Switchboard builders need a hand-switched breaker to guard three-phase feeders in factories and large buildings. It is a three-pole moulded case circuit breaker. An overload or short circuit in one pole must open all three, even if someone holds the handle on. The operator must be able to read on, off or tripped from the handle, which must not stay at off while any contact is welded.

The breaker stands upright on a flat panel in still indoor air, with the supply at the top and the load below. The operator stands in front, so hot gas must leave elsewhere. Its front passes through the cubicle door. It is replaced whole when worn.

| Need | Target or limit |
|---|---|
| Volume | 30,000 a year |
| Works cost | €45 at most |
| Rating | 250 A, 660 V, 50 Hz, in air at 40 °C |
| Breaking | 20 kA at 380 V, 10 kA at 660 V |
| Overload (IEC 60947-2) | holds 1.05 times rated current, trips at 1.3 times within 2 h |
| Instant trip | 2,400 to 3,600 A |
| Insulation | 6 kV impulse; 5.5 mm clearance, 10 mm creepage |
| Terminal temperature rise | 80 K at most |
| Loss at 250 A | 55 W at most |
| Face | 125 × 195 mm at most |
| Depth over handle | 140 mm at most |
| Mass | 3 kg at most |
| Handle | moves under 100 N, survives 150 N at its tip |
| Front protection | IP20 |
| Panel fixing | four M4 screws at 36 × 138 mm |
| Connections | M8, 36 mm pitch; lugs up to 25 mm wide, ending up to 12.5 mm past the hole |
| Door | cut-out 90 × 110 mm, centred on the panel screws; door front 90 mm from panel |

---

**1. What the ratings ask for**

Three cases size the breaker. At a steady 250 A, heat decides: 55 W over three poles is 18 W a pole, or 290 µΩ (18 / 250²). At 20 kA, the contacts must part before the mechanism can react, and the arc must stay away from the operator. By hand, 150 N at the handle's tip must break nothing.

**2. One break in each pole**

A bridge contact with two breaks needs no flexible lead, but it takes twelve tips instead of six and puts two contact resistances in series. The silver and the loss both count against it. I choose one swinging arm a pole, fed by a 70 mm² copper braid.

The straps are 20 × 4 mm copper, 3.1 A/mm² away from their holes. The line strap doubles back beneath the fixed tip, so the current in it opposes the current in the arm and throws the arm open. A fibre packer fills the 4 mm between the loop's legs. The arm can blow back 7° against its own spring before the toggle moves. Open, the tips stand 20 mm apart at their nearest edges.

**3. An arc that leaves at the top**

Eight notched steel plates a pole, 1.5 mm thick with 2 mm gaps, split and cool the arc. A steel runner leads it off the fixed tip. A moulded arc cover closes the chambers against each other and against the handle's window. Gas passes a slotted baffle and leaves through the top screens. It then blows past the supply lugs. Plain grooves would let it lift out the two barriers between those lugs, so each barrier has a foot 3 mm wide in a T-shaped groove, whose mouth is at most 2.1 mm wide.

**4. Switching speed that the hand does not set**

If the handle drove the contacts directly, a half-second stroke would draw the arc through 50 half waves. Two main springs and a toggle do the work instead. The handle's yoke carries the springs' ends over centre, and the toggle snaps.

- The upper links are 23.5 mm long, the lower links 25.7 mm, and the crossbar's crank 22 mm. The crossbar swings 28°.
- The upper links stop 4° short of straight, so the contact springs help to open the breaker.
- The crossbar travels on after the tips touch, which gives 3.3 mm of overtravel (29.5 mm × sin 6.5°). Play and the bar's give should leave about 2.1 mm in the outer poles.
- The upper links hang from a latched cradle. Once released, it folds the toggle even with the handle held on.

The handle's curved skirt closes the window. It has a 47.5 mm radius about a pivot 29 mm behind the front face, so it reaches 18.5 mm forward. The cover's centre is therefore raised 21.5 mm, and this part passes through the door.

**5. Sensing overload and short circuit**

An electronic release needs three current sensors, a board and an actuator. At €45 that loses to bimetal strips.

Current could run through the bimetal itself. A strip 18 × 1 mm and 50 mm long, even at a low 0.1 µΩ m, loses 17 W, or 52 W for three. That is nearly the whole allowance. I put a brass hairpin beside the strip: about 95 mm of 18 × 2.5 mm bar gives 130 µΩ, and 250² × 130 µΩ = 8 W.

The bimetal should stand about 99 K above 20 °C at 1.05 times rated current and 150 K at 1.3 times. A screw sets the trip near 115 K.

For short circuits, a steel yoke round the heater pulls in an armature that strikes the same trip bar. Its brass bracket has horns that are bent to set the current. A small catch on the trip bar holds the latch, so either release has only to slide 0.7 mm of steel.

**6. Materials and processes at 30,000 a year**

| Pieces | Choice | What it asks of the shape |
|---|---|---|
| Base, covers, crossbar, trip bar, chute cheeks, barriers | moulded BMC | draft, no undercuts: the base's shaft slots open to the front |
| Handle | moulded phenolic | draft, cored grip |
| Frames, yoke, links | punched S355, zinc plated | round corners, one thickness or more round holes |
| Cradle, latch, catch | punched 16MnCr5, case hardened | ground latching faces |
| Pins | cold headed | steps that fall away from one head or collar; grooves are rolled in |
| Carriers, armatures, magnet yokes, arc plates | punched DC01 | round corners |
| Springs | coiled wire | a seat or hook at each end |
| Load straps, arms | punched copper | round corners |
| Line straps, heaters | bent flat bar | inner radius half the thickness |
| Tips | pressed and sintered silver-nickel | plain prisms |
| Screens, baffles, packers | die-cut vulcanised fibre | wide webs |

The heaters reach an estimated 125 °C, and BMC does not melt. It is also an insulator, and the screws that show at the front touch nothing live, so the case needs no earth. Screws, nuts, standard rivets, clips, washers, moulded-in inserts and braids are bought.

**7. Screws from the back**

Thirteen M4 screws hold the live works from behind. Their heads end at least 8 mm short of the panel, under a polyester sheet. The front stays free for the mechanism and arc chutes.

**Order of assembly**

1. Braze tips, runners, heaters and braids to straps and arms. Rivet the releases to the heaters.
2. Build the toggle between its two frames, with the springs held stretched in a jig.
3. Join the mechanism and the three moving contacts to the crossbar.
4. Drop nuts, rear screens and line straps into the base, then the works. Drive the thirteen screws.
5. Add chutes, baffles and arc cover. Calibrate each pole.
6. Fit handle, cover, terminal bolts, vent screens, barriers, terminal covers, back sheet and labels.

**Check against the brief**

| Target | Verdict |
|---|---|
| Works cost | Not costed; a full costing against €45 is due before release. Punched and moulded parts, one tip for six places, one terminal cover for both ends and no electronics serve it. |
| Breaking capacity | To be tested. |
| Overload | To be tested; the estimated trip point lies between the two limits. |
| Instant trip | To be tested. Estimate 3,000 A; a friction of 0.25 at the catch raises it to 3,500 A, so the horns are set on each pole. |
| Insulation | To the panel, 8 mm at the live screw heads and 7 mm at the terminal bolts' ends before lugs are fitted; 25 mm lugs lie 11 mm apart. Other paths and the impulse are to be tested. Creepage from the live screw heads to the panel is about 13 mm at the least: 7.4 mm up the well's wall, then 5.6 mm along the glued sheet to its edge. On the other paths the 10 mm has still to be checked. |
| Terminal rise | To be tested; estimate 60 K. |
| Loss | To be tested; estimate 46 W, of which the heaters take 24 W. |
| Face | Met as drawn: 112 × 194 mm against 125 × 195 mm, with the barriers, which stand 19 mm above the case. Their play of up to 0.5 mm leaves 0.5 mm for moulding tolerances, which the drawings must hold; whether 19 mm shields the lugs is to be tested with the breaking capacity. |
| Depth | Met: about 123 mm at mid-swing (82 − 29 + 70), of 140 mm allowed. |
| Mass | Met: 2.5 kg by calculation; the limit is 3 kg. |
| Handle force | To be tested; estimate 57 N. |
| Handle strength | To be tested. The grip's root sees about 12 MPa (150 N × 22.5 mm / about 280 mm³ at the cored section). |
| IP20 | To be tested at the front. The cable ends stay bare behind the cubicle's door. Two barriers stand between the supply lugs of each breaker and add cost; whether their grooves hold them against the arc gas is to be tested with the breaking capacity. |
| Panel, connections | Met: 36 × 138 mm, six M8 at 36 mm. A 25 mm lug lies between walls 25.7 mm apart and, 12.5 mm past the hole, ends about 0.5 mm short of the baffle. Wider lugs need spreaders. |
| Door | Met: the 70 × 88 mm centre clears the cut-out by 2.5 mm at its closest side and stands at least 2.4 mm proud of the door. |
| Opens with handle held on | To be tested, with the fault in each pole in turn: one trip bar and one crossbar serve all three. |
| Tripped position shown | To be tested; the handle should rest about 8° from on. |
| Handle leaves off when welded | Not met on dry studs with an outer contact welded, otherwise to be tested; this is the weakest point. With the middle contact welded, the springs pass about 1 mm on the right side of the pivot. With an outer one, twist in the crossbar leaves about 0.5 mm, good for a friction of only 0.16. Before release, the yoke's pivot must sit lower and the handle must spring back in a test with an outer weld and dry studs; how much lower has to be worked out, since it weakens the springs' snap to on and their pull on the handle after a trip, and switching off will take more force. |

Other trade-offs:

- Both tips are the same silver-nickel. This gives up a graphite grade on the fixed side, which would resist welding better. If the tips weld in the breaking tests, the fixed ones must change to that grade.
- The braid has about 34 mm free for ends up to 32.6 mm apart, so its cut length matters.
- The breaker has no lock of its own; a padlock clamp goes over the handle.

The model that follows still has the old pivot.

design.py (build123d, millimetres) builds the pieces and their assembly, and ends with product, the parts list, where each made piece names the folder of its shop programs. Its other words: bodies: what moves as one, the first standing still; joins: how the copies of a body hold; joints: a tree, each at 0 in the pose drawn; stops: copies that meet at the end of a range; loops: pins that close a linkage; followers: pushed along until they touch; springs: their two ends; order: each copy with the way it comes from, and how far; show: about six seconds of the product at work; stands: false if it is held, hung or bolted down; mounted: what a wall, door or bench holds; set: formed after fitting; slings: cloth or cord fast to two bodies; limbs: a latch, tab or flap that bends as part of its piece; yearly: how many are made in a year; spec: the ratings, loads, sizes and flows of such a product; tools: tool points with their payload. Part 1 of 2:

FILE: design.py
"""Three-pole moulded case circuit breaker, 250 A, 660 V, with a thermal-magnetic release. Drawn off and latched."""
from math import acos, atan2, degrees, radians, tan
from build123d import *


def turn(point, angle):
    return Vector(point).rotate(Axis.Z, angle)


def bearing(way):
    return degrees(atan2(way.Y, way.X))


# Case: x across, y from the front face to the panel, z up
WIDTH, HEIGHT, DEPTH, SEAM = 112, 175, 82, 27
END_WIDTH, END_TAPER, DRAFT, WALL = 106, 25, 0.5, 3.5
PITCH = 36
POLES, SIDES = (-PITCH, 0, PITCH), (-1, 1)
ENDS = (Location(), Location((0, 0, HEIGHT), (0, 180, 0)))  # load end, line end
BAYS = [Pos(x, 0, 0) * end for end in ENDS for x in POLES]
PARTITIONS = [end * Pos(s * PITCH / 2, 0, 0) for end in ENDS for s in SIDES]
MOUNT_Z = 18.5  # four M4 panel screws at 36 x 138
LID, LID_T, LID_SCREW_X, LID_SCREW_Z = 27.5, 4, 48.5, 20.5
HUMP_X, HUMP_W, HUMP_Z, HUMP_H = 7.5, 70, (36.5, 124.5), 21.5
WINDOW_W, WINDOW_Z = 23.5, (63.5, 105.5)
BAY, TERMINAL_BAY, SCREEN_W, SCREEN_Z, SCREEN_Y, SCREEN_END = 27, 26.2, 28.6, 3, 49.5, 80.5
BARRIER_H, BARRIER_FRONT, BARRIER_BACK = 19, 6.2, 68  # phase barriers: height above the case, front and back edges
CELLS = ((-37.3, 29.4), (0, 40.2), (37.3, 29.4))  # middle and width of each pole's cell
CELL_END, BAFFLE_Z, FLOOR, ARC_WALL, CHAMBER_Z, CEILING, ARC_COVER_Y = 26.5, 26.3, 78.5, 111.8, (114.2, 146.8), 22, 18
SCREW_SEAT, PAD_SCREW_SEAT, WASHER_T, SHEET_Y = 69.5, 69, 0.5, 81.4  # live screw heads end 8 mm short of the panel
COVER_SCREW_Y, COVER_SCREW_Z, COVER_NUT_Y, INSERT_D, INSERT_L, INSERT_BORE, LIP_X = 21, 10, 61, 6, 10, 8.5, 53
LID_SCREWS = [end * Pos(s * LID_SCREW_X, 0, LID_SCREW_Z) for end in ENDS for s in SIDES]

# Conductors
STRAP_W, STRAP_T, PAD, PAD_END, BOLT_Z = 20, 4, 57, 1, 12.5  # pads with M8 bolts, for bars and lugs to 25 wide and 12.5 past the hole
PAD_BACK = PAD + STRAP_T
PAD_SCREW_Z, RISER_Z, RETURN_Z, RETURN_END, TIP, TIP_T, TIP_Z = 22.8, 142.8, 117.2, 135, 10, 2.5, 125.5
TIP_SEAT, GUARD_R, GUARD_T, GUARD_ARC = FLOOR - 3 * STRAP_T, 1.5 * STRAP_T, 0.5, 150
HEATER_W, HEATER_T, HEATER_Z, HEATER_TOP, HEATER_END, BIMETAL_T = 18, 2.5, 26.5, 29.5, 64.5, 1
HEATER_BACK, BIMETAL_Z = PAD + HEATER_T, HEATER_Z + 3 * HEATER_T
MAGNET_Z, BRACKET_Z, BRACKET_SCREW_X, COLLAR, MAGNET_IN, MAGNET_T = 42, 52, 3.6, 1.5, 10.3, 2.5
RIVETS = ((MAGNET_Z, 0), (BRACKET_Z, -4.6))
BLADE_T, ARM_BACK, BRAID_W, BRAID_T = 5, 12.7, 14, 7.5
CARRIER_IN, CARRIER_WEB, CARRIER_SCREW, BRIDGE, JOURNAL_D, SPRING_SEAT = 5.2, -9.5, 2, -19.5, 16, Vector(3.2, 10.5)
PLATES, PLATE_PITCH, PLATE_TILT, PLATE_T, PLATE_W, TAB, CHEEK_T = 8, 3.75, 20, 1.5, 20.6, 8, 2
PLATE_AT = [Vector(59 - k * PLATE_PITCH, 131) for k in range(PLATES)]

# Mechanism, seen from the side: points are (y, z), and a piece's own z runs across the case
# While the tips touch, the knee lies above the yoke's pivot: with a welded contact the handle springs back from off
PIVOT, CRADLE, HIP, STOP = Vector(29, 83), Vector(26, 100.5), Vector(10, 86), Vector(16.5, 106)  # yoke, cradle, upper links, buffer
BAR, CRANK, OPEN, WIPE, BLOWN = Vector(58, 74), Vector(0, 22), 28, 6.5, 7  # crossbar, arm pins, swings; a fault blows the arms open
LATCH, TRIP, CLAPPER, POLE_FACE = Vector(21, 57), Vector(27, 44), Vector(42.7, 51), 7.1
RUN_UP, STRIKE, CURL, CATCH_R = 12, 14, 5.3, 7  # armature's lean at rest and pulled in, hot bimetal's swing, reach of the catch
UPPER, SHUT, THROW = 23.5, 7.5, 21  # the toggle stops 4 degrees short of straight, so that the contact springs help to fold it
NOSE_R, NOSE_ANGLE, HOOK_ANGLE, BITE, CATCH_SEAT, CATCH_BITE = 37.3, 19, 20, 1.7, -0.4, 0.7
SLEEVE_D, BUFFER_D, SLEEVE_BORE, PIN_D, TAIL_D, GROOVE_D, STUD_D, PLAY = 7, 9, 5.2, 5, 4, 3.25, 6, 0.1
SHEET, FRAME_T, LEVER_T, LINK_T, PEG, ARM_BUFFER_D, ARM_BUFFER_L = 2, 1.5, 2.5, 1.5, 0.8, 8, 9
UPPER_X, SLEEVE_X, LOWER_X, JOGGLE, SPRING_X, YOKE_X, FRAME_X = 1.35, 1.6, 2.95, 4.4, 10, 15.9, 18.1
YOKE_TOP, YOKE_HALF, WEB_MIDDLE, WEB_HALF, PADDLE_Y = 42, 7.5, 3.5, 11, 10.2
FOOT_X, FOOT_Y, FOOT_Z = 13, 65, (89, 103)
SKIRT_R, SKIRT, GRIP_R, OFF, ON = 47.5, 47, 70, 10, 19
RESET, PRESSED, UNLATCHED = 2, 1.8, 10.4  # overtravel of handle and cradle in a reset, swing of the latch

CLAP, POST_Y = RUN_UP + STRIKE, HEATER_BACK + SHEET + COLLAR
ARM = BAR + turn(CRANK, OPEN)
LOWER = (BAR + CRANK - HIP - turn((UPPER, 0), SHUT)).length
SPAN = (ARM - HIP).length
FOLDED = bearing(ARM - HIP) - degrees(acos((UPPER**2 + SPAN**2 - LOWER**2) / (2 * UPPER * SPAN)))
KNEE = HIP + turn((UPPER, 0), FOLDED)
KNEE_STOP = turn(CRADLE - HIP, -SHUT).Y - SLEEVE_D / 2  # upper links and yoke stop on the cradle's sleeves
YOKE_STOP = turn(CRADLE - PIVOT, ON).Y - SLEEVE_D / 2
ARM_TIP = Vector(TIP_SEAT - 2 * TIP_T, TIP_Z) - BAR - CRANK
ARM_BROW = ARM_TIP - Vector(7.5, 3.5)
ARM_STOP = ARM + turn(ARM_BROW, OPEN - WIPE) + Vector(0, 4)  # where the open arm lies on its buffer
CARRIER_PEGS = (11.5, CRANK.Y + SPRING_SEAT.Y)  # stop for the arm's heel, seat of the contact spring
EYES, EYE_D = [(WEB_MIDDLE + y, s * SPRING_X) for s in SIDES for y in (-3.7, 3.7)], 3.8  # for the main springs' hooks
RESET_PIN = PIVOT + turn((-30, 13), OFF)  # rests on the cradle at off, and presses it under the latch
RESET_STUD = PIVOT + turn((-11, -YOKE_HALF - STUD_D / 2), OFF + RESET)

# Coil springs: wire, outside diameter and the two seats
ANCHOR = PIVOT + turn((2.8 - YOKE_TOP, WEB_MIDDLE), OFF)  # middle of the loop that hangs in the yoke's eyes
PULL, WIRE, LOOP = (ANCHOR - KNEE).normalized(), 2.2, 8.8
MAIN_SPRING = (WIRE, LOOP + WIRE, KNEE - PULL * (GROOVE_D + WIRE) / 2, ANCHOR + PULL * LOOP / 2)
CONTACT_SPRING = (1.4, 8.4, BAR + turn((CARRIER_WEB + SHEET, CRANK.Y + SPRING_SEAT.Y), OPEN),
                  ARM + turn((turn(SPRING_SEAT, -WIPE).X, SPRING_SEAT.Y), OPEN))
LATCH_SPRING = (0.4, 5.5, Vector(PADDLE_Y, TRIP.Y + 1.5), Vector(PADDLE_Y, LATCH.Y))
ARMATURE_SPRING = (0.4, 6.4, Vector(PAD - BIMETAL_T, MAGNET_Z), Vector(CLAPPER.X + 6, MAGNET_Z))  # its front coil leans with the armature


def outline(*corners, holes=()):
    """A plate's face from its corners (x, y, radius) and holes (x, y, diameter); a Vector may stand for x, y."""
    def point(item):
        return Vector(*item[:-1])
    with BuildSketch() as face:
        with BuildLine():
            FilletPolyline([point(c) for c in corners], radius=[c[-1] for c in corners], close=True)
        make_face()
        for hole in holes:
            with Locations(point(hole)):
                Circle(hole[-1] / 2, mode=Mode.SUBTRACT)
    return face.sketch


def mirrored(*corners):
    """The corners of one half and their mirror image about the y axis."""
    return [*corners, *[(-x, y, r) for x, y, r in reversed(corners)]]


def strip(thickness, radius, *points):
    """The section of a bent strip, from its middle line and inner bend radius."""
    with BuildSketch() as face:
        with BuildLine():
            FilletPolyline(*points, radius=radius + thickness / 2)
        trace(line_width=thickness)
    return face.sketch


def drafted(face, y0, y1, x=0, z=0, angle=DRAFT):
    """A moulded prism that narrows from y0 to y1."""
    depth = abs(y1 - y0)
    with BuildPart() as prism:
        extrude(face, depth, dir=(0, 0, 1))
        draft(prism.faces().filter_by(Plane.XY, reverse=True), Plane.XY, angle)
    return Plane((x, y0, z), (1, 0, 0), (0, y1 - y0, 0)) * prism.part


def pocket(x, width, z0, z1, y0, y1, radius=1, mode=Mode.SUBTRACT):
    with BuildSketch() as face:
        RectangleRounded(width, z1 - z0, radius)
    add(drafted(face.sketch, y0, y1, x, (z0 + z1) / 2), mode=mode)


def bore(x, z, size, y0, y1, hexagon=False, mode=Mode.SUBTRACT):
    with BuildSketch() as face:
        RegularPolygon(size / 2, 6, major_radius=False) if hexagon else Circle(size / 2)
    add(drafted(face.sketch, y0, y1, x, z), mode=mode)


def channel(cheek, web, way, inside, thickness, radius=1):
    """A sheet U with two like cheeks: the web's outer face lies at x = web, the cheeks stand along x toward way."""
    x, z = web + way * thickness / 2, inside + thickness / 2
    section = strip(thickness, radius, (x + way * 60, -z), (x, -z), (x, z), (x + way * 60, z))
    extrude(Plane.XZ * section, 60, both=True)
    extrude(cheek, 30, both=True, mode=Mode.INTERSECT)


def drill_x(x, places, diameter, depth=20, mode=Mode.SUBTRACT):
    with Locations([(x, y, z) for y, z in places]):
        Cylinder(diameter / 2, depth, rotation=(0, 90, 0), mode=mode)


def half_shear(x, y, thickness):
    """A peg that is pushed out of a web whose back lies at x."""
    drill_x(x + thickness + PEG / 2, [(y, 0)], 4, PEG, Mode.ADD)
    drill_x(x + PEG / 2, [(y, 0)], 4, PEG)


def plate(face, thickness):
    with BuildPart() as piece:
        extrude(face, thickness)
    return piece.part


def stepped(start, *steps, bore=0):
    """A round piece along z, from its steps (diameter, length)."""
    with BuildPart() as piece:
        for diameter, length in steps:
            with Locations((0, 0, start + length / 2)):
                Cylinder(diameter / 2, length)
            start += length
        if bore:
            Hole(bore / 2, 100)
    return piece.part


# ---- Case
def case_blank(y, angle):
    half = HEIGHT / 2
    plan = outline(*mirrored((END_WIDTH / 2, -half, 1.2), (WIDTH / 2, END_TAPER - half, 30),
                             (WIDTH / 2, half - END_TAPER, 30), (END_WIDTH / 2, half, 1.2)))
    return drafted(plan, SEAM, y, z=half, angle=angle)


def end_bays(y, groove_y, barrier_y):
    with Locations(BAYS):
        pocket(0, BAY, -3, 4.5, SEAM, y, 0.7)
        pocket(0, SCREEN_W + 1, SCREEN_Z - 1.1, SCREEN_Z + 1.1, SEAM, groove_y, 0.6)
    with Locations(PARTITIONS):
        pocket(0, 2.1, -3, 3, SEAM, barrier_y, 0.6)  # T-groove for a phase barrier: mouth and root
        pocket(0, 3.6, 1.5, 4, SEAM, barrier_y, 0.6)


def saddle(at, diameter, width):
    """A bearing slot through the partitions, open to the front."""
    r, flare = diameter / 2, (at.X + diameter / 2 - 20) * tan(radians(0.6))
    slot = outline((20, at.Y - r - flare, 0), (at.X + r, at.Y - r, r), (at.X + r, at.Y + r, r), (20, at.Y + r + flare, 0))
    extrude(Plane.YZ * slot, width / 2, both=True, mode=Mode.SUBTRACT)


def screw_well(x, z, seat, top):
    bore(x, z, 7.6, DEPTH, seat)
    bore(x, z, 4.5, seat, top)


def make_base():
    with BuildPart() as base:
        add(case_blank(DEPTH, DRAFT))
        for x, width in CELLS:
            pocket(x, width, CELL_END + 1.2, 40, SEAM, PAD + 1)
            pocket(x, width, 30.5, ARC_WALL, SEAM, FLOOR)
        for x in POLES:  # arc chamber, slot for the arm, trough for the braid, groove for the baffle, post for the releases
            pocket(x, BAY, *CHAMBER_Z, SEAM, FLOOR, 0.6)
            pocket(x, 2 * BLADE_T + 2.8, ARC_WALL - 3, CHAMBER_Z[0] + 3, SEAM, 70.5)
            pocket(x, BRAID_W + 0.8, HEATER_END + 4, 104, FLOOR - 1, FLOOR + 0.7)
            pocket(x, BAY + 2, HEIGHT - BAFFLE_Z - 1.1, HEIGHT - BAFFLE_Z + 1.1, SEAM, PAD + 1, 0.5)
            bore(x + BRACKET_SCREW_X, BRACKET_Z, 10.6, FLOOR, POST_Y, mode=Mode.ADD)
            screw_well(x + BRACKET_SCREW_X, BRACKET_Z, SCREW_SEAT, PAD_BACK)
        for s in SIDES:  # grooves for both covers, stop post for the trip bar, pedestal for the frame
            pocket(s * (LIP_X - 1.5), 5.2, 33, 145, SEAM, SEAM + 2.2, 0.5)
            pocket(s * PITCH / 2, 3.4, ARC_WALL + 2, CHAMBER_Z[1] + 1, SEAM, SEAM + 4.2, 0.5)
            pocket(s * 17.5, 7, CELL_END - 0.5, TRIP.Y - 4.5, FLOOR + 1, TRIP.X + 8.5, mode=Mode.ADD)
            pocket(s * 14.5, 13.8, FOOT_Z[0] - 6, ARC_WALL + 1, FLOOR + 1, FOOT_Y, mode=Mode.ADD)
            for z in FOOT_Z:
                screw_well(s * FOOT_X, z, SCREW_SEAT, FOOT_Y)
        pocket(0, 41.6, PIVOT.Y - 4.5, CRADLE.Y + 4.5, SEAM, PIVOT.X + 3.5)  # room for the frames' rivet heads
        end_bays(70, SCREEN_Y, BARRIER_BACK)
        with Locations(*ENDS):  # the partitions end in wider feet
            for x, width in ((-PITCH - 0.5, 23), (0, 22), (PITCH + 0.5, 23)):
                pocket(x, width, -3, 3.9, 69, DEPTH + 1, 0.5)
        with Locations(BAYS):  # groove for the rear screen, strap seat, nut trap and screw well
            pocket(0, TERMINAL_BAY, SCREEN_Z - 0.7, SCREEN_Z + 0.7, 69, SCREEN_END, 0.3)
            pocket(0, TERMINAL_BAY, 2, 33, SEAM, PAD + 1)
            pocket(0, STRAP_W + 0.4, 2, 33, PAD, PAD_BACK)
            pocket(0, 22, 6.5, PAD_SCREW_Z + 1.5, DEPTH, 73, 2)
            bore(0, BOLT_Z, 13.4, PAD_BACK, PAD_BACK + 6.9, hexagon=True)
            bore(0, BOLT_Z, 9, 73, PAD_BACK)
            screw_well(0, PAD_SCREW_Z, PAD_SCREW_SEAT, PAD_BACK)
        with Locations(PARTITIONS):  # panel screws and cover screws pass right through
            bore(0, MOUNT_Z, 5.3, SEAM, COVER_NUT_Y)
            bore(0, MOUNT_Z, 5.6, DEPTH, COVER_NUT_Y)
            bore(0, COVER_SCREW_Z, 5.1, SEAM, COVER_NUT_Y)
            bore(0, COVER_SCREW_Z, 7.6, DEPTH, COVER_NUT_Y, hexagon=True)
        pocket(0, 98.6, 5.5, HEIGHT - 5.5, DEPTH, SHEET_Y, 2)
        saddle(BAR, JOURNAL_D + 0.2, 50)
        saddle(TRIP, 8, 50)
    return base.part


def hump_profile(drop):
    low, high = WINDOW_Z
    return Plane.YZ * outline((8, 30, 0), (drop - 8.3, 30, 0), (drop - HUMP_H, low, 20), (drop - HUMP_H, high, 20),
                              (drop - 10.3, 130, 0), (8, 130, 0))


def hump(inset):
    with BuildPart() as raised:
        with BuildSketch(mode=Mode.PRIVATE) as plan:
            RectangleRounded(HUMP_W - 2 * inset, HUMP_Z[1] - HUMP_Z[0] - 2 * inset, 2)
        add(drafted(plan.sketch, WALL, -HUMP_H - 1, HUMP_X, sum(HUMP_Z) / 2, angle=1.5))
        extrude(hump_profile(inset), WIDTH, both=True, mode=Mode.INTERSECT)
    return raised.part


def lid_seat():
    return Plane.YZ * outline((-1, LID + 0.1, 0), (LID_T, LID, 0), (LID_T, 10, 0), (LID_T + 2.3, -1, 0), (-1, -1, 0))


def cover_blank():
    with BuildPart() as stripe:  # shallow track above and below the window, with the on and off marks standing in it
        pocket(0, WINDOW_W + 0.2, 30, 130, -HUMP_H - 1, -5, mode=Mode.ADD)
        extrude(hump_profile(0.6), WIDTH, both=True, mode=Mode.SUBTRACT)
        with BuildSketch(Plane.XZ):
            with Locations((0, 115.5)):
                Rectangle(1.4, 11)
            with Locations((0, 51)):
                Circle(5.6)
                Circle(4.2, mode=Mode.SUBTRACT)
        extrude(amount=30, mode=Mode.SUBTRACT)
    with BuildPart() as blank:
        add(case_blank(0, 1))
        fillet(blank.faces().sort_by(Axis.Y)[0].edges(), 0.6)
        add(hump(0))
        fillet(blank.faces().filter_by_position(Axis.Y, -0.01, 0.01).sort_by(SortBy.AREA)[-1].inner_wires()[0].edges(), 1)
        add(stripe.part, mode=Mode.SUBTRACT)
        with Locations(*ENDS):
            add(extrude(lid_seat(), WIDTH, both=True, mode=Mode.PRIVATE), mode=Mode.SUBTRACT)
    return blank.part


def make_cover():
    with BuildPart() as cover:
        add(cover_blank())
        for x, width in CELLS:
            pocket(x, width, CELL_END, HEIGHT - CELL_END, SEAM, LID_T + 2.5)
            pocket(x, width, 30, HEIGHT - 30, SEAM, WALL)
        for x, width in (CELLS[1], (38.5, 26)):  # the raised centre is cored out
            with BuildPart(mode=Mode.SUBTRACT):
                add(hump(3))
                pocket(x, width, 30, HEIGHT - 30, SEAM, -HUMP_H, mode=Mode.INTERSECT)
        pocket(0, WINDOW_W + 5, WINDOW_Z[0] - 2.5, WINDOW_Z[1] + 2.5, 2.4 - HUMP_H, -10, mode=Mode.ADD)
        with BuildPart(mode=Mode.SUBTRACT):  # room for the handle's skirt
            drill_x(0, [(PIVOT.X, PIVOT.Y)], 2 * SKIRT_R + 0.8, 40, Mode.ADD)
            pocket(0, 35, 30, HEIGHT - 30, SEAM, -HUMP_H, mode=Mode.INTERSECT)
        pocket(0, WINDOW_W, *WINDOW_Z, -8, -HUMP_H - 1, 0.6)
        pocket(0, 60, ARC_WALL - 0.4, HEIGHT - CELL_END, SEAM, ARC_COVER_Y)  # partitions and ribs hold the arc cover down
        for x, width in CELLS:
            pocket(x, width + 2, 139, 142, WALL - 1, ARC_COVER_Y, 0.5, Mode.ADD)
        for s in SIDES:  # lips of the stepped joint, tongues that close the crossbar's bearings
            pocket(s * LIP_X, 2, 33.2, 144.8, SEAM, SEAM + 2, 0.5, Mode.ADD)
            pocket(s * 23.5, 3.6, 48.5, 111, WALL - 1, SEAM, 0.5, Mode.ADD)
            pocket(s * 23.9, 2.2, 49, 110.5, SEAM, SEAM + 8, 0.5, Mode.ADD)
            pocket(s * 22, 2.2, BAR.Y - JOURNAL_D / 2, BAR.Y + JOURNAL_D / 2, SEAM, BAR.X - 5, 0.5, Mode.ADD)
        drill_x(0, [(BAR.X, BAR.Y)], JOURNAL_D + 0.4, 50)
        pocket(0, 41.6, LATCH.Y, STOP.Y + 4, SEAM, 12)  # room for the frames' rivet heads, the latch pin and the trip bar
        pocket(0, 44.2, LATCH.Y - 6, LATCH.Y + 6, SEAM, LATCH.X - 5)
        drill_x(0, [(TRIP.X, TRIP.Y)], 8, 50)
        end_bays(0, 0, 0)
        with Locations(BAYS):  # lips lap the joint between terminals and screws
            pocket(0, 22, 2, CELL_END - 3, SEAM, 0)
            for s in SIDES:
                pocket(s * 12, 1.8, 5, CELL_END - 2, SEAM, SEAM + 5, 0.5, Mode.ADD)
        with Locations(PARTITIONS):  # the panel screws, too, clamp the cover to the base
            pocket(0, 9, COVER_SCREW_Z - 4.5, MOUNT_Z + 4.5, LID_T, COVER_SCREW_Y, 4.4)
            for z in (COVER_SCREW_Z, MOUNT_Z):
                bore(0, z, 4.7, SEAM, COVER_SCREW_Y)
        with Locations(LID_SCREWS):  # blind bosses round the inserts
            bore(0, 0, 10.6, LID_T, LID_T + INSERT_L + 3, mode=Mode.ADD)
            with Locations((0, LID_T + INSERT_L / 2, 0)):
                Cylinder(INSERT_D / 2, INSERT_L, rotation=(90, 0, 0), mode=Mode.SUBTRACT)
    return cover.part


def make_arc_cover():  # shuts the arc chambers against each other and against the handle's window
    with BuildPart() as cap:
        pocket(0, 103.2, ARC_WALL, HEIGHT - CELL_END - 0.3, ARC_COVER_Y, SEAM, mode=Mode.ADD)
        for s in SIDES:
            pocket(s * PITCH / 2, 3, ARC_WALL + 2.2, CHAMBER_Z[1] + 0.8, SEAM, SEAM + 4, 0.5, Mode.ADD)
            pocket(s * (LIP_X - 2.7), 2.4, ARC_WALL + 0.2, 144.8, SEAM, SEAM + 2, 0.5, Mode.ADD)
        for x in POLES:
            pocket(x, BAY - 1, CHAMBER_Z[0], CHAMBER_Z[1] - 0.3, SEAM, CEILING, 0.6)
            pocket(x, 2 * BLADE_T + 2.4, ARC_WALL + 0.2, ARM_STOP.Y + 6, CEILING, ARM_STOP.X - 2.5, 2, Mode.ADD)
            bore(x, ARM_STOP.Y, ARM_BUFFER_D - 0.2, ARM_STOP.X - 2.5, ARM_STOP.X - ARM_BUFFER_L)
    return cap.part


def make_terminal_cover():
    with BuildPart() as lid:
        add(case_blank(0, 1))
        extrude(lid_seat(), WIDTH, both=True, mode=Mode.INTERSECT)
        front = outline((0, LID - 0.4, 0.4), (10, LID - 0.2, 0), (10, -1, 0), (4.3, -1, 0), (0, 14, 40))
        extrude(Plane.YZ * front, WIDTH, both=True, mode=Mode.INTERSECT)
        for s in SIDES:
            pocket(s * PITCH / 2, 10.4, 3, MOUNT_Z + 5, -1, 0.8, 2.5)
            bore(s * PITCH / 2, MOUNT_Z, 8.6, 0, LID_T)
            pocket(s * (LID_SCREW_X + 5), 20, LID_SCREW_Z - 5.2, LID + 3, -1, 0.5)
            with Locations(Plane((s * LID_SCREW_X, 0.5, LID_SCREW_Z), z_dir=(0, -1, 0))):
                CounterSinkHole(2.25, 4, counter_sink_angle=90)
    return lid.part


def make_handle():
    with BuildPart() as handle:
        with BuildSketch():
            Circle(SKIRT_R)
            Circle(SKIRT_R - 3, mode=Mode.SUBTRACT)
            Polygon((0, 0), turn((-70, 0), -SKIRT), turn((-70, 0), SKIRT), align=None, mode=Mode.INTERSECT)
            with Locations(Rot(0, 0, 90)):  # saddle that straddles the yoke; the cover keeps it from tipping
                add(outline(*mirrored((23.5, YOKE_TOP - 3, 0), (10, SKIRT_R - 1.5, 0))))
            with Locations((2 - YOKE_TOP, WEB_MIDDLE)):
                Trapezoid(2 * WEB_HALF + 0.4, 4, 89, rotation=90, mode=Mode.SUBTRACT)
        extrude(amount=17, both=True)
        extrude(Plane.XZ * outline((-50, -16.7, 0), (-25, -16.3, 0), (-25, 16.3, 0), (-50, 16.7, 0)), 50, both=True, mode=Mode.INTERSECT)
        with BuildSketch(mode=Mode.PRIVATE) as grip:
            RectangleRounded(20, 9.4, 1.2)
        with Locations(Plane((0, 0, 0), (0, 0, 1), (0, 1, 0))):
            add(drafted(grip.sketch, 2 - SKIRT_R, -GRIP_R, angle=1))
            pocket(0, 16, -2.7, 2.7, -GRIP_R, 0.5 - GRIP_R, 0.6)
            bore(0, WEB_MIDDLE, 3.6, -YOKE_TOP, SHEET - YOKE_TOP, mode=Mode.ADD)  # post in the yoke
            for s in SIDES:  # cores, and room for the springs' hooks
                pocket(s * 4.3, 3.6, -1.7, 1.7, -YOKE_TOP, -54)
                pocket(s * SPRING_X, EYE_D + 0.4, WEB_MIDDLE - 5, WEB_MIDDLE + 5, -YOKE_TOP, -YOKE_TOP - 3)
        fillet(handle.faces().sort_by(Axis.X)[0].outer_wire().edges(), 0.5)
    return handle.part


def make_vent_screen():
    with BuildPart() as screen:
        with BuildSketch():
            add(outline(*mirrored((SCREEN_W / 2, 6, 0.5), (SCREEN_W / 2, SCREEN_Y, 0.5))))
            with Locations((0, 14)), GridLocations(7.5, 0, 3, 1):  # vents
                RectangleRounded(4.4, 9, 1.5, mode=Mode.SUBTRACT)
        extrude(amount=1)
    return screen.part


def make_rear_screen():
    return plate(outline(*mirrored((12.8, PAD_BACK, 0.5), (12.8, SCREEN_END, 0.5))), 1)


def make_baffle():
    with BuildPart() as baffle:
        with BuildSketch():
            add(outline(*mirrored((14, SEAM + 0.1, 0.5), (14, PAD, 0.5))))
            with Locations((0, 40)), GridLocations(7.5, 0, 3, 1):
                RectangleRounded(4.4, 19, 1.5, mode=Mode.SUBTRACT)
        extrude(amount=1.5)
    return baffle.part


def make_phase_barrier():
    """Its foot slides into the T-groove from the front, and the terminal cover shuts it in."""
    front, back = BARRIER_FRONT, BARRIER_BACK
    with BuildPart() as barrier:
        web = outline((front, -BARRIER_H, 3), (back, -BARRIER_H, 3), (back, 3.5, 0), (front, 3.5, 0))
        extrude(Plane.YZ * web, 0.6, both=True)
        foot = outline((front, 2, 0), (SCREEN_Y, 2, 0), (SCREEN_Y, 3.5, 0), (front, 3.5, 0))
        extrude(Plane.YZ * foot, 1.5, both=True)
    return barrier.part


def make_back_sheet():  # covers the wells of the live screws
    holes = [(s * PITCH / 2, z, 6) for s in SIDES for z in (MOUNT_Z, HEIGHT - MOUNT_Z)]
    return plate(outline(*mirrored((49, 5.8, 2), (49, HEIGHT - 5.8, 2)), holes=holes), 0.5)


def make_front_label():
    return plate(outline(*mirrored((9.7, -5.2, 0.5), (9.7, 5.2, 0.5))), 0.1)


def make_side_label():
    return plate(outline(*mirrored((17, -49, 1.5), (17, 49, 1.5))), 0.1)


# ---- Current path
PLAN = Plane((0, 0, 0), (0, 0, -1), (1, 0, 0))
LINE_PATH = [(y - STRAP_T / 2, z) for y, z in ((PAD_BACK, HEIGHT - PAD_END), (PAD_BACK, RISER_Z), (FLOOR, RISER_Z), (FLOOR, RETURN_Z),
                                               (TIP_SEAT + STRAP_T, RETURN_Z), (TIP_SEAT + STRAP_T, RETURN_END))]
HEATER_PATH = [(PAD_BACK, HEATER_Z + HEATER_T / 2), (HEATER_TOP, HEATER_Z + HEATER_T / 2), (HEATER_TOP, BIMETAL_Z - HEATER_T / 2),
               (PAD + HEATER_T / 2, BIMETAL_Z - HEATER_T / 2), (PAD + HEATER_T / 2, HEATER_END)]


def make_line_strap():
    """It turns back under the fixed tip, so that the current's loop throws the arm open and the arc into the chute."""
    with BuildPart() as strap:
        extrude(strip(STRAP_T, STRAP_T / 2, *LINE_PATH), STRAP_W / 2, both=True)
        drill_x(PAD, [(HEIGHT - BOLT_Z, 0)], 8.5)
        drill_x(PAD, [(HEIGHT - PAD_SCREW_Z, 0)], 4)
    return strap.part


def make_load_strap():
    holes = [(0, BOLT_Z, 8.5), (0, PAD_SCREW_Z, 4)]
    return plate(outline(*mirrored((STRAP_W / 2, PAD_END, 2), (STRAP_W / 2, HEATER_Z, 1)), holes=holes), STRAP_T)


def make_heater():
    """A brass hairpin of 130 micro-ohm, 8 W at 250 A, that lies along the bimetal's leg and under its foot."""
    with BuildPart() as heater:
        extrude(strip(HEATER_T, HEATER_T / 2, *HEATER_PATH), HEATER_W / 2, both=True)
        drill_x(PAD, RIVETS, 3.2)
    return heater.part


def make_packer():  # props the fixed contact and insulates the two legs of its loop
    return plate(outline(*mirrored((STRAP_W / 2, RETURN_Z + STRAP_T, 1), (STRAP_W / 2, RISER_Z - STRAP_T, 1))), STRAP_T)


def make_loop_guard():  # covers the loop's nose, so that the arc finds no shorter way than between the tips
    with BuildPart() as guard:
        with BuildSketch(Plane.XZ), Locations((-GUARD_R - GUARD_T / 2, 0)):
            Rectangle(GUARD_T, STRAP_W)
        revolve(axis=Axis.Z, revolution_arc=GUARD_ARC)
    return guard.part


def make_contact_tip():  # silver-nickel takes braze directly; the fixed tips' graphite against welding is left out
    return plate(outline(*mirrored((TIP / 2, -4, 1), (TIP / 2, 4, 1))), TIP_T)


def make_arc_runner():
    y = TIP_SEAT - PLATE_T / 2
    with BuildPart() as runner:
        extrude(strip(PLATE_T, PLATE_T, (y, TIP_Z + 4.2), (y, RETURN_END + 1), (y - 5, RETURN_END + 4)), 6, both=True)
    return runner.part


def make_arm_blade():
    web, seat, end = CARRIER_WEB + SHEET + PEG, turn(SPRING_SEAT, -WIPE).X, ARM_BROW + turn((0, 9.5), WIPE - OPEN)
    return plate(outline((turn((web, -15), WIPE), 2.5), (turn((web, 6.1), WIPE), 6), (turn((seat, 6.1), WIPE), 0.5),
                         (turn((seat, 15.2), WIPE), 0.8), (ARM_BROW.X, 19, 4), (ARM_BROW, 3), (end, 1.5), (ARM_TIP.X, end.Y, 1),
                         (ARM_TIP.X, 24, 3), (10, 19.3, 5), (ARM_BACK, 5, 4), (ARM_BACK, -4.5, 4), (0, -15.5, 2.5),
                         holes=[(0, 0, TAIL_D + PLAY)]), BLADE_T)


def make_braid():
    """It hangs in a slack loop; the arm's swing changes the distance between its ends by less than 2."""
    y = HEATER_BACK + BRAID_T / 2
    on_arm = [ARM + turn((ARM_BACK + BRAID_T / 2, along), OPEN - WIPE) for along in (-17, 4.5)]
    with BuildPart() as braid:
        extrude(strip(BRAID_T, 8, (y, HEATER_END - 6.5), (y, HEATER_END + 4), *on_arm), BRAID_W / 2, both=True)
        gathered = outline(*mirrored((BRAID_W / 2, 50, 0), (BRAID_W / 2, 82, 10), (BLADE_T, 90, 10), (BLADE_T, 110, 0)))
        extrude(PLAN * gathered, DEPTH, both=True, mode=Mode.INTERSECT)
    return braid.part


def make_carrier():
    with BuildPart() as carrier:
        cheek = outline((-12, -5, 0), (-1, -5, 2), (-1, 11, 3), (5.5, 17.5, 4), (5.5, 26.5, 4), (-2, 37.5, 2), (-12, 37.5, 0),
                        holes=[(CRANK, TAIL_D + PLAY)])
        channel(cheek, CARRIER_WEB, 1, CARRIER_IN, SHEET)
        drill_x(CARRIER_WEB, [(CARRIER_SCREW, 0)], 4.5)
        for y in CARRIER_PEGS:
            half_shear(CARRIER_WEB, y, SHEET)
    return carrier.part


def carrier_seats():
    with BuildPart() as seat:
        with BuildSketch(mode=Mode.PRIVATE) as plan:
            Rectangle(2 * (CARRIER_IN + SHEET) + 0.25, 24)
        add(drafted(plan.sketch, 0, CARRIER_WEB))
        fillet(seat.edges().filter_by(Axis.Z).group_by(Axis.Y)[0], 2.5)
    return [Pos(x, 0, 0) * seat.part for x in POLES]


def make_crossbar():
    """Each carrier is keyed by its cheeks in a deep seat; the bridge over the middle one bears the outer poles' contact forces."""
    with BuildPart() as bar:
        for x, width in zip(POLES, (25, 33, 25)):
            pocket(x, width, -8.3, 8.8, 0, BRIDGE, mode=Mode.ADD)
        bevels = outline((1, -9.5, 0), (-15.5, -3, 0), (BRIDGE, -2.5, 0), (BRIDGE, 7, 0), (-10.5, 11, 0), (1, 11, 0))  # clear of heaters and lower links
        extrude(Plane.YZ * bevels, WIDTH, both=True, mode=Mode.INTERSECT)
        drill_x(0, [(0, 0)], JOURNAL_D, 2 * PITCH, Mode.ADD)
        for x in POLES:
            pocket(x, BRAID_W + 4, -12, 12, JOURNAL_D, 0)
            bore(x, CARRIER_SCREW, 4.5, BRIDGE, CARRIER_WEB)
        add(carrier_seats(), mode=Mode.SUBTRACT)
    return bar.part


def make_arc_plate(staked=True):
    half, cheek = PLATE_W / 2, PLATE_W / 2 + CHEEK_T
    end = [(cheek, TAB / 2, 0), (cheek, TAB / 2 + 0.6, 0), (cheek + 0.6, TAB / 2 + 0.6, 0)] if staked else [(cheek + 0.72, TAB / 2, 0.75)]
    tab = [(half, TAB / 2, 0), *end]
    return plate(outline(*mirrored((1.5, 3.5, 1), (6.5, 0.8, 1.5), (6.5, -13, 1), (half, -13, 1),
                                   *[(x, -y, r) for x, y, r in tab], *reversed(tab), (half, 15.5, 1))), PLATE_T)


def make_chute_cheek():
    low, high = CHAMBER_Z[0] + 0.6, CHAMBER_Z[1] - 0.6
    with BuildPart() as cheek:
        with BuildSketch():
            add(outline((CEILING, low, 1), (FLOOR, low, 1), (FLOOR, high, 1), (CEILING, high, 1)))
            with Locations(PLATE_AT):
                Rectangle(PLATE_T + 0.2, TAB + 0.2, rotation=PLATE_TILT, mode=Mode.SUBTRACT)
        extrude(amount=CHEEK_T)
    return cheek.part


# ---- Toggle mechanism
def make_right_frame():
    """Its two forks take the trip bar and the crossbar."""
    middle, r, t = FRAME_T / 2, JOURNAL_D / 2 + 0.1, 3.6
    holes = [*[(at, TAIL_D + 0.1) for at in (PIVOT, RESET_STUD, CRADLE, STOP)], (LATCH, PIN_D + PLAY), (ARM, 9)]
    with BuildPart() as frame:
        extrude(Plane.XZ * strip(FRAME_T, FRAME_T, (0, middle), (FOOT_Y - middle, middle), (FOOT_Y - middle, -9)), HEIGHT, both=True)
        side = outline((11.5, 52, 3), (21, TRIP.Y + t, 3), (TRIP.X + t, TRIP.Y + t, 3.5), (TRIP.X + t, TRIP.Y - t, 3.5), (22, TRIP.Y - t, 1),
                       (22, 36.5, 1), (35, 36.5, 4), (35, 48, 3), (47, 60, 3), (62, 60, 2), (62, BAR.Y - r, 1), (BAR.X - r, BAR.Y - r, 8),
                       (BAR.X - r, BAR.Y + r, 8), (DEPTH, BAR.Y + r, 0), (DEPTH, 108, 0), (30, 108, 3), (22, 111, 3), (11.5, 111, 3), holes=holes)
        extrude(side, 20, both=True, mode=Mode.INTERSECT)
        drill_x(FOOT_Y, [(z, FOOT_X - FRAME_X) for z in FOOT_Z], 4.5)
    return frame.part


def make_left_frame():
    return mirror(make_right_frame(), Plane.XY)


def make_yoke():
    pin = turn(RESET_PIN - PIVOT, -OFF)
    with BuildPart() as yoke:
        leg = outline((-50, WEB_MIDDLE - WEB_HALF, 0), (7.5, -YOKE_HALF, 7), (7.5, YOKE_STOP, 7), (-23.5, YOKE_STOP, 2), (pin + Vector(4, 5.2), 3),
                      (pin + Vector(-3, 5.2), 3), (-36, WEB_MIDDLE + WEB_HALF, 2), (-50, WEB_MIDDLE + WEB_HALF, 0),
                      holes=[(0, 0, STUD_D + PLAY), (pin, PIN_D + 0.1)])
        channel(leg, -YOKE_TOP, 1, YOKE_X, SHEET, 1.6)
        drill_x(-YOKE_TOP, [(WEB_MIDDLE, 0)], 4)
        drill_x(-YOKE_TOP, EYES, EYE_D)
    return yoke.part


def nose(radius, angle=NOSE_ANGLE):
    return CRADLE + turn((0, -radius), -angle)


def hook(depth, stock=0):
    """A point of the latching face, which is ground and greased; its slope throws the latch off up to a friction of 0.5."""
    return nose(NOSE_R) + turn((stock, depth), -HOOK_ANGLE)


def make_cradle(stock=0):
    stop = [CRADLE + turn(STOP - CRADLE, THROW) + turn((along, -BUFFER_D / 2), 30) for along in (3.4, -6)]
    horn = [RESET_PIN + turn((along, -PIN_D / 2), 18) for along in (10, -2.5)]
    boss = [(CRADLE + Vector(corner), 5) for corner in ((5.1, -3), (5.1, 5.6), (-5.6, 5.6))]
    return plate(outline((-1, 80, 4), (hook(5.5, -stock), 1.5), (hook(0, -stock), 0.3), (nose(NOSE_R + 0.55, 7.5), 32), (nose(NOSE_R, -4), 1.5),
                         (nose(32, -4), 1.5), (21, 78, 6), (21, 87, 6), *boss, (stop[0], 1), (stop[1], 6), (horn[0], 6), (horn[1], 1.5),
                         holes=[(HIP, PIN_D + PLAY), (CRADLE, PIN_D + PLAY)]), LEVER_T)


def make_latch(stock=0):
    """The catch rests on a step in its toe, which alone sets the bite; in a reset the heel meets the trip bar before the step can leave the catch."""
    y, z, step = PADDLE_Y, LATCH.Y, TRIP + Vector(stock - CATCH_R, CATCH_SEAT)
    return plate(outline((hook(BITE, stock), 0.3), (hook(-0.8, stock), 0.5), (20, z + 5.7, 6), (26.7, z + 5.7, 5.5), (26.7, z - 5.7, 5),
                         (17, z - 5.7, 1.5), (17, step.Y + CATCH_BITE, 0.8), (step.X, step.Y + CATCH_BITE, 0), (step, 0),
                         (step.X + 1, step.Y, 0.3), (step.X - 0.2, step.Y - 3, 0.8), (13.3, step.Y - 3, 1.5), (14.5, z, 0.6),
                         (y + 1.6, z, 0), (y + 1, z - 1.8, 0.6), (y - 1, z - 1.8, 0.6), (y - 1.6, z, 0), (y - 3.7, z, 0.6),
                         (5.5, z + 5, 3), (nose(NOSE_R - BITE, NOSE_ANGLE + 8), 1.5), holes=[(LATCH, PIN_D + PLAY)]), LEVER_T)


def make_upper_link():
    return plate(outline((-4.6, -4.6, 4.5), (UPPER + 4.6, -4.6, 4.5), (UPPER + 4.6, 3.5, 4.5), (21, KNEE_STOP, 2), (14.5, KNEE_STOP, 2),
                         (8, 4.6, 2), (-4.6, 4.6, 4.5), holes=[(0, 0, TAIL_D + 0.1), (UPPER, 0, TAIL_D + PLAY)]), LINK_T)


def make_right_lower_link():
    """In a trip its horn runs onto the cradle's sleeve and folds the toggle, even if the handle is held on."""
    middle = LINK_T / 2
    with BuildPart() as link:
        section = strip(LINK_T, 2.5, (-6, middle), (6.7, middle), (10.3, middle + JOGGLE), (LOWER + 6, middle + JOGGLE))
        extrude(Plane.XZ * section, 6, both=True)
        extrude(outline((-6, 6, 0), (13, 6, 0), (13, 15, 0), (-6, 15, 0)), LINK_T)
        horn = [(4.1, 4.5, 0.9), (4.1, 7, 1), (12.6, 10.5, 1.2), (12.6, 13.9, 1.2), (3.5, 12.9, 26), (-2.7, 9.2, 3), (-4.5, 2, 4.4)]
        plan = outline((-4.5, -4.5, 4.4), (LOWER + 4.5, -4.5, 4.4), (LOWER + 4.5, 4.5, 4.4), *horn,
                       holes=[(x, 0, TAIL_D + PLAY) for x in (0, LOWER)])
        extrude(plan, 10, both=True, mode=Mode.INTERSECT)
    return link.part


def make_left_lower_link():
    return mirror(make_right_lower_link(), Plane.XY)


def tail(sheet, riveted):
    """A pin's end through a sheet, before or after it is spun over."""
    return [(TAIL_D, sheet), (5.5, 0.8)] if riveted else [(TAIL_D, sheet + 1.5)]


def shoulder_pin(half, end):
    return stepped(-half - sum(length for _, length in end), *reversed(end), (PIN_D, 2 * half), *end)


def through_pin(diameter, half, riveted):
    head = (1.5 * diameter, 0.8)
    return stepped(-half - 0.8, head, *([(diameter, 2 * half), head] if riveted else [(diameter, 2 * half + 1.8)]))


def make_frame_pin(riveted=True):
    return shoulder_pin(FRAME_X, tail(FRAME_T, riveted))


def make_link_rivet(riveted=True):
    return shoulder_pin(UPPER_X, tail(LINK_T, riveted))


def make_reset_pin(riveted=True):
    return through_pin(PIN_D, YOKE_X + SHEET, riveted)


def make_stud(riveted=True):
    return stepped(YOKE_X, (STUD_D, FRAME_X - YOKE_X), *tail(FRAME_T, riveted))


def make_knee_pin():
    half = [(TAIL_D, 3.55), (GROOVE_D, 1.9), (TAIL_D, SPRING_X - 0.95 - LEVER_T / 2)]  # with a groove for the spring's hook
    return stepped(-SPRING_X - 4.5, *half, (6, LEVER_T), *reversed(half))


def clip_pin(diameter, half, groove, clip):
    """A headed pin with a groove for a DIN 6799 clip."""
    return stepped(-half - 0.9, (diameter + 2, 0.9), (diameter, 2 * half + 0.1), (groove, clip + 0.05), (diameter, 1.2))


def make_arm_pin():
    return clip_pin(TAIL_D, CARRIER_IN + SHEET, 3.2, 0.6)


def make_drive_pin():
    return clip_pin(TAIL_D, LOWER_X + JOGGLE + LINK_T + 0.1, 3.2, 0.6)


def make_latch_pin():
    return clip_pin(PIN_D, FRAME_X + FRAME_T, 4, 0.7)


def make_sleeve():
    return stepped(0, (SLEEVE_D, FRAME_X - SLEEVE_X), bore=SLEEVE_BORE)


def make_buffer():  # takes the blow of the tripped cradle
    return stepped(0.2 - FRAME_X, (BUFFER_D, 2 * FRAME_X - 0.4), bore=PIN_D)


def make_arm_buffer():  # stops each opening arm in its own pole
    return stepped(0, (ARM_BUFFER_D, ARM_BUFFER_L))


def coil(wire, outer, start, end):
    return stepped(0, (outer, (end - start).length), bore=outer - 2 * wire)


def make_main_spring():
    return coil(*MAIN_SPRING)


def make_contact_spring():
    return coil(*CONTACT_SPRING)


def make_latch_spring():
    return coil(*LATCH_SPRING)


def make_armature_spring():
    return coil(*ARMATURE_SPRING)


# ---- Releases
def make_trip_bar():
    head = PADDLE_Y - TRIP.X
    paddles = outline((11, -9.6, 1), (11, 9.6, 1), (head - 3, 9.6, 2), (head - 3, -3.5, 1), (head + 2.8, -3.5, 1),
                      (head + 2.8, 4.5, 1), (0, 4.5, 0), (0, -9.6, 0))
    with BuildPart() as bar:
        Cylinder(3.5, 2 * PITCH + 19.2)
        for z in POLES:  # the bimetal pushes the front paddle, the armature the back one
            extrude(Pos(0, 0, z) * (Plane.XZ * paddles), 1.5, both=True)
        for s in SIDES:  # lugs that lie between the frames, and meet the base's posts when tripped
            with Locations((5.5, 0, s * (FRAME_X - 2.4))):
                Box(11, 3, 4.2)
        pocket(1.5, 9, -6, 6, 0, -3.6, mode=Mode.ADD)
        pocket(-2, 13.2, -4.1, 4.1, 4, CATCH_SEAT, 0.5)
        pocket(-5.1, 4, -2.5, 2.5, 0, -4, 0.5)  # room for the latch's toe
        bore(0, 0, 2.2, 0, -4)
        bore(head, 0, 4.3, 1, 3.5, mode=Mode.ADD)  # spigot for the latch spring
    return bar.part


def make_catch(stock=0):
    return plate(outline((-CATCH_R - stock, -4, 0.8), (4.5, -4, 0.8), (4.5, 4, 0.8), (-CATCH_R - stock, 4, 0.8), holes=[(0, 0, 2.1)]), LINK_T)


def make_bimetal():
    y, z = PAD - BIMETAL_T / 2, BIMETAL_Z + BIMETAL_T / 2
    with BuildPart() as bimetal:
        extrude(strip(BIMETAL_T, 1.5, (PADDLE_Y - 3.2, z), (y, z), (y, BRACKET_Z + 5)), HEATER_W / 2, both=True)
        drill_x(y, RIVETS, 3.1)
        with Locations((PADDLE_Y, z + PEG / 2)):  # tapped collar for the calibration screw
            Cylinder(1.25 + BIMETAL_T / 2, BIMETAL_T + PEG, rotation=(90, 0, 0))
            Cylinder(1.25, 5, rotation=(90, 0, 0), mode=Mode.SUBTRACT)
    return bimetal.part


def heater_channel(leg, rivet_at, thickness, radius):
    channel(leg, HEATER_BACK + thickness - CLAPPER.X, -1, MAGNET_IN, thickness, radius)
    drill_x(HEATER_BACK - CLAPPER.X, [(rivet_at[0] - CLAPPER.Y, rivet_at[1])], 3.1)


def make_magnet_yoke():
    far, near = turn((POLE_FACE, -21.7), STRIKE), turn((POLE_FACE, -5.6), STRIKE)
    with BuildPart() as yoke:
        heater_channel(outline((25, far.Y, 0), (far, 1.25), (near, 1.25), (25, near.Y, 0)), RIVETS[0], MAGNET_T, MAGNET_T / 2)
    return yoke.part


def make_armature_bracket():
    """Of brass, so that the flux must cross the air gap; the horns on which the armature's tail rests are bent to set the trip current."""
    root, horn = turn((POLE_FACE, 5.3), -RUN_UP), turn((POLE_FACE, 10.5), -RUN_UP)
    leg = outline((25, -3.6, 0), (-4, -3.6, 3.5), (-4, root.Y, 3.5), (root, 0.5), (horn, 1), (horn + Vector(3, 0), 1),
                  (horn.X + 3, 5.6, 1), (25, 5.6, 0), holes=[(0, 0, 3.1)])
    web, screw_at = HEATER_BACK + SHEET - CLAPPER.X, [(BRACKET_Z - CLAPPER.Y, BRACKET_SCREW_X)]
    with BuildPart() as bracket:
        heater_channel(leg, RIVETS[1], SHEET, 1.6)
        drill_x(web + COLLAR / 2, screw_at, 4 + SHEET, COLLAR, Mode.ADD)  # tapped collar
        drill_x(web, screw_at, 4)
    return bracket.part


def make_armature():
    with BuildPart() as armature:
        finger = outline((10, -3.7, 0), (-2, -3.7, 2), (-6, -5, 2), (-10, -5, 1.5), (-10, -1.5, 1.5), (-2, 3.7, 3), (10, 3.7, 0),
                         holes=[(0, 0, 3 + PLAY)])
        channel(finger, POLE_FACE, -1, MAGNET_IN - SHEET - 0.5, SHEET)
        for way, reach in ((-1, 13.7), (1, 8.9)):  # wings over the poles, tail before the horns
            wings = outline(*mirrored((MAGNET_IN + SHEET, way * reach, 1), (MAGNET_IN + SHEET, way * 5.9, 1), (6, way * 5.9, 1), (6, way * 3.7, 0)))
            extrude(PLAN.offset(POLE_FACE - SHEET) * wings, SHEET, dir=(1, 0, 0))
        half_shear(POLE_FACE - SHEET, MAGNET_Z - CLAPPER.Y, SHEET)
    return armature.part


def make_armature_pin(riveted=True):
    return through_pin(3, MAGNET_IN + SHEET, riveted)


# ---- Standard parts
def screw(diameter, length, head, height, countersunk=False):
    with BuildPart() as piece:
        add(stepped(-length, (diameter, length)))
        if countersunk:
            Cone(diameter / 2, head / 2, height, align=(Align.CENTER, Align.CENTER, Align.MAX))
        else:
            add(stepped(0, (head, height)))
            fillet(piece.edges().sort_by(Axis.Z)[-1], height / 2)
        with BuildPart(mode=Mode.SUBTRACT):  # cross recess
            with Locations((0, 0, 0 if countersunk else height)):
                Box(head, 0.9, diameter)
                Box(0.9, head, diameter)
                Cone(0.6, 0.56 * diameter, diameter / 2, align=(Align.CENTER, Align.CENTER, Align.MAX), mode=Mode.INTERSECT)
    return piece.part


def nut(diameter, flats, height, corners=6):
    with BuildPart() as piece:
        with BuildSketch():
            RegularPolygon(flats / 2, corners, major_radius=False, rotation=45 * (corners == 4))
            Circle(diameter / 2, mode=Mode.SUBTRACT)
        extrude(amount=height)
    return piece.part


def socket_screw(flats, *steps):
    with BuildPart() as piece:
        add(stepped(-steps[0][1], *steps))
        with BuildSketch(piece.faces().sort_by(Axis.Z)[-1]):
            RegularPolygon(flats / 2, 6, major_radius=False)
        extrude(amount=-0.7 * flats, mode=Mode.SUBTRACT)
    return piece.part


def rivet(diameter, grip):
    head = (1.75 * diameter, 0.6 * diameter)
    with BuildPart() as piece:
        add(stepped(-grip - head[1], head, (diameter, grip), head))
        rims = piece.edges().filter_by(GeomType.CIRCLE).sort_by(Axis.Z)
        fillet([rims[0], rims[-1]], diameter / 2)
    return piece.part


def blind_insert():
    with BuildPart() as piece:
        add(stepped(-INSERT_L, (INSERT_D, INSERT_L)))
        Hole(2, INSERT_BORE)
    return piece.part


def clip(groove, outer, thickness):
    with BuildPart() as piece:
        add(stepped(0, (outer, thickness), bore=groove))
        with Locations((outer / 2, 0)):
            Box(outer, 0.85 * groove, 2, mode=Mode.SUBTRACT)
    return piece.part


# ---- Places
def side(x, at=(0, 0), angle=0):
    """For a piece drawn from the side."""
    return Plane.YZ.offset(x).location * Location(Vector(at), (0, 0, angle))


def facing(x, y, z, way=-1):
    """The piece's z points to the front, or with way 1 to the back."""
    return Location((x, y, z), (-90 * way, 0, 0))


def seated(x, spring):
    return side(x, spring[2], bearing(spring[3] - spring[2])) * Rot(0, 90, 0)


def xyz(x, at):
    return [x, at.X, at.Y]


if __name__ == "__main__":
    def copies(piece, places):
        return [place * piece for place in places]

    def on_washers(piece, seats):
        return [seat * Pos(0, 0, WASHER_T) * piece for seat in seats]

    def each_bay(place):
        return [Pos(x, 0, 0) * end * place for end in ENDS for x in POLES]

    def each_corner(x, y, z):
        return [end * facing(s * x, y, z) for end in ENDS for s in SIDES]

    def each_pole(place):
        return [Pos(x, 0, 0) * place for x in POLES]

    def heater_rivets(sheet, z, x):
        return copies(rivet(3, BIMETAL_T + HEATER_T + sheet), each_pole(facing(x, PAD - BIMETAL_T, z)))

    arm = side(0, ARM, OPEN - WIPE)
    closed = side(0, BAR + CRANK).inverse()
    bar = Location(xyz(0, BAR), (OPEN, 0, 0))
    pad_seats = each_bay(facing(0, PAD_SCREW_SEAT, PAD_SCREW_Z, 1))
    bracket_seats = each_pole(facing(BRACKET_SCREW_X, SCREW_SEAT, BRACKET_Z, 1))
    foot_seats = [facing(s * FOOT_X, SCREW_SEAT, z, 1) for s in SIDES for z in FOOT_Z]
    bar_seats = each_pole(bar * facing(0, BRIDGE, CARRIER_SCREW))
    weld_seats = [facing(s * FOOT_X, FOOT_Y - FRAME_T, z) for s in SIDES for z in FOOT_Z]
    weld_seats += each_pole(bar * facing(0, CARRIER_WEB + SHEET, CARRIER_SCREW, 1))
    assembly = Compound(children=[
        Location() * make_base(),  # Base-1
        Location() * make_cover(),  # Cover-1
        *copies(make_terminal_cover(), ENDS),  # Terminal cover
        Location() * make_arc_cover(),  # Arc cover-1
        *copies(make_arm_buffer(), each_pole(facing(0, ARM_STOP.X, ARM_STOP.Y))),  # Arm buffer
        side(0, PIVOT, OFF) * make_handle(),  # Handle-1
        *copies(make_vent_screen(), each_bay(Pos(0, 0, SCREEN_Z - 0.5))),  # Vent screen
        *copies(make_phase_barrier(), PARTITIONS[2:]),  # Phase barrier
        *copies(make_rear_screen(), each_bay(Pos(0, 0, SCREEN_Z - 0.5))),  # Rear screen
        *copies(make_baffle(), each_pole(Pos(0, 0, HEIGHT - BAFFLE_Z - 0.75))),  # Baffle
        facing(0, SHEET_Y + 0.5, 0) * make_back_sheet(),  # Back sheet-1
        facing(28, -HUMP_H, 86) * make_front_label(),  # Front label-1
        Location((WIDTH / 2, SEAM, 0), (0, 0, DRAFT)) * side(0, (29, 79)) * make_side_label(),  # Side label-1
        *copies(make_line_strap(), each_pole(side(0))),  # Line strap
        *copies(make_load_strap(), each_pole(facing(0, PAD_BACK, 0))),  # Load strap
        *copies(make_heater(), each_pole(side(0))),  # Heater
        *copies(make_packer(), each_pole(facing(0, FLOOR - STRAP_T, 0))),  # Packer
        *copies(make_loop_guard(), each_pole(side(0, (FLOOR - GUARD_R, RETURN_Z + STRAP_T)))),  # Loop guard
        *copies(make_contact_tip(), each_pole(facing(0, TIP_SEAT, TIP_Z))),  # Contact tip
        *copies(make_contact_tip(), each_pole(arm * closed * facing(0, TIP_SEAT - TIP_T, TIP_Z))),  # Contact tip
        *copies(make_arc_runner(), each_pole(side(0))),  # Arc runner
        *copies(make_arm_blade(), each_pole(arm) + each_pole(Pos(-BLADE_T, 0, 0) * arm)),  # Arm blade
        *copies(make_braid(), each_pole(side(0))),  # Braid
        *copies(make_carrier(), each_pole(side(0, BAR, OPEN))),  # Carrier
        *copies(make_contact_spring(), each_pole(seated(0, CONTACT_SPRING))),  # Contact spring
        *copies(make_arm_pin(), [side(s * PITCH, ARM) * Rot(90 - 90 * s, 0, 0) for s in SIDES]),  # Arm pin
        side(0, ARM) * make_drive_pin(),  # Drive pin-1
        bar * make_crossbar(),  # Crossbar-1
        *copies(make_arc_plate(), [side(x, at, PLATE_TILT) * PLAN.offset(-PLATE_T / 2).location for x in POLES for at in PLATE_AT]),  # Arc plate
        *copies(make_chute_cheek(), each_pole(side(-PLATE_W / 2 - CHEEK_T)) + each_pole(side(PLATE_W / 2))),  # Chute cheek
        side(FRAME_X) * make_right_frame(),  # Right frame-1
        side(-FRAME_X) * make_left_frame(),  # Left frame-1
        *copies(make_stud(), [side(0, at) * Rot(90 - 90 * s, 0, 0) for s in SIDES for at in (PIVOT, RESET_STUD)]),  # Stud
        *copies(make_frame_pin(), [side(0, CRADLE), side(0, STOP)]),  # Frame pin
        *copies(make_sleeve(), [side(x, at) for at in (CRADLE, LATCH) for x in (-FRAME_X, SLEEVE_X)]),  # Sleeve
        side(0, STOP) * make_buffer(),  # Buffer-1
        side(0, PIVOT, OFF) * make_yoke(),  # Yoke-1
        side(0, RESET_PIN) * make_reset_pin(),  # Reset pin-1
        side(-LEVER_T / 2) * make_cradle(),  # Cradle-1
        *copies(make_upper_link(), [side(x, HIP, FOLDED) for x in (-UPPER_X - LINK_T, UPPER_X)]),  # Upper link
        side(0, HIP) * make_link_rivet(),  # Link rivet-1
        side(0, KNEE) * make_knee_pin(),  # Knee pin-1
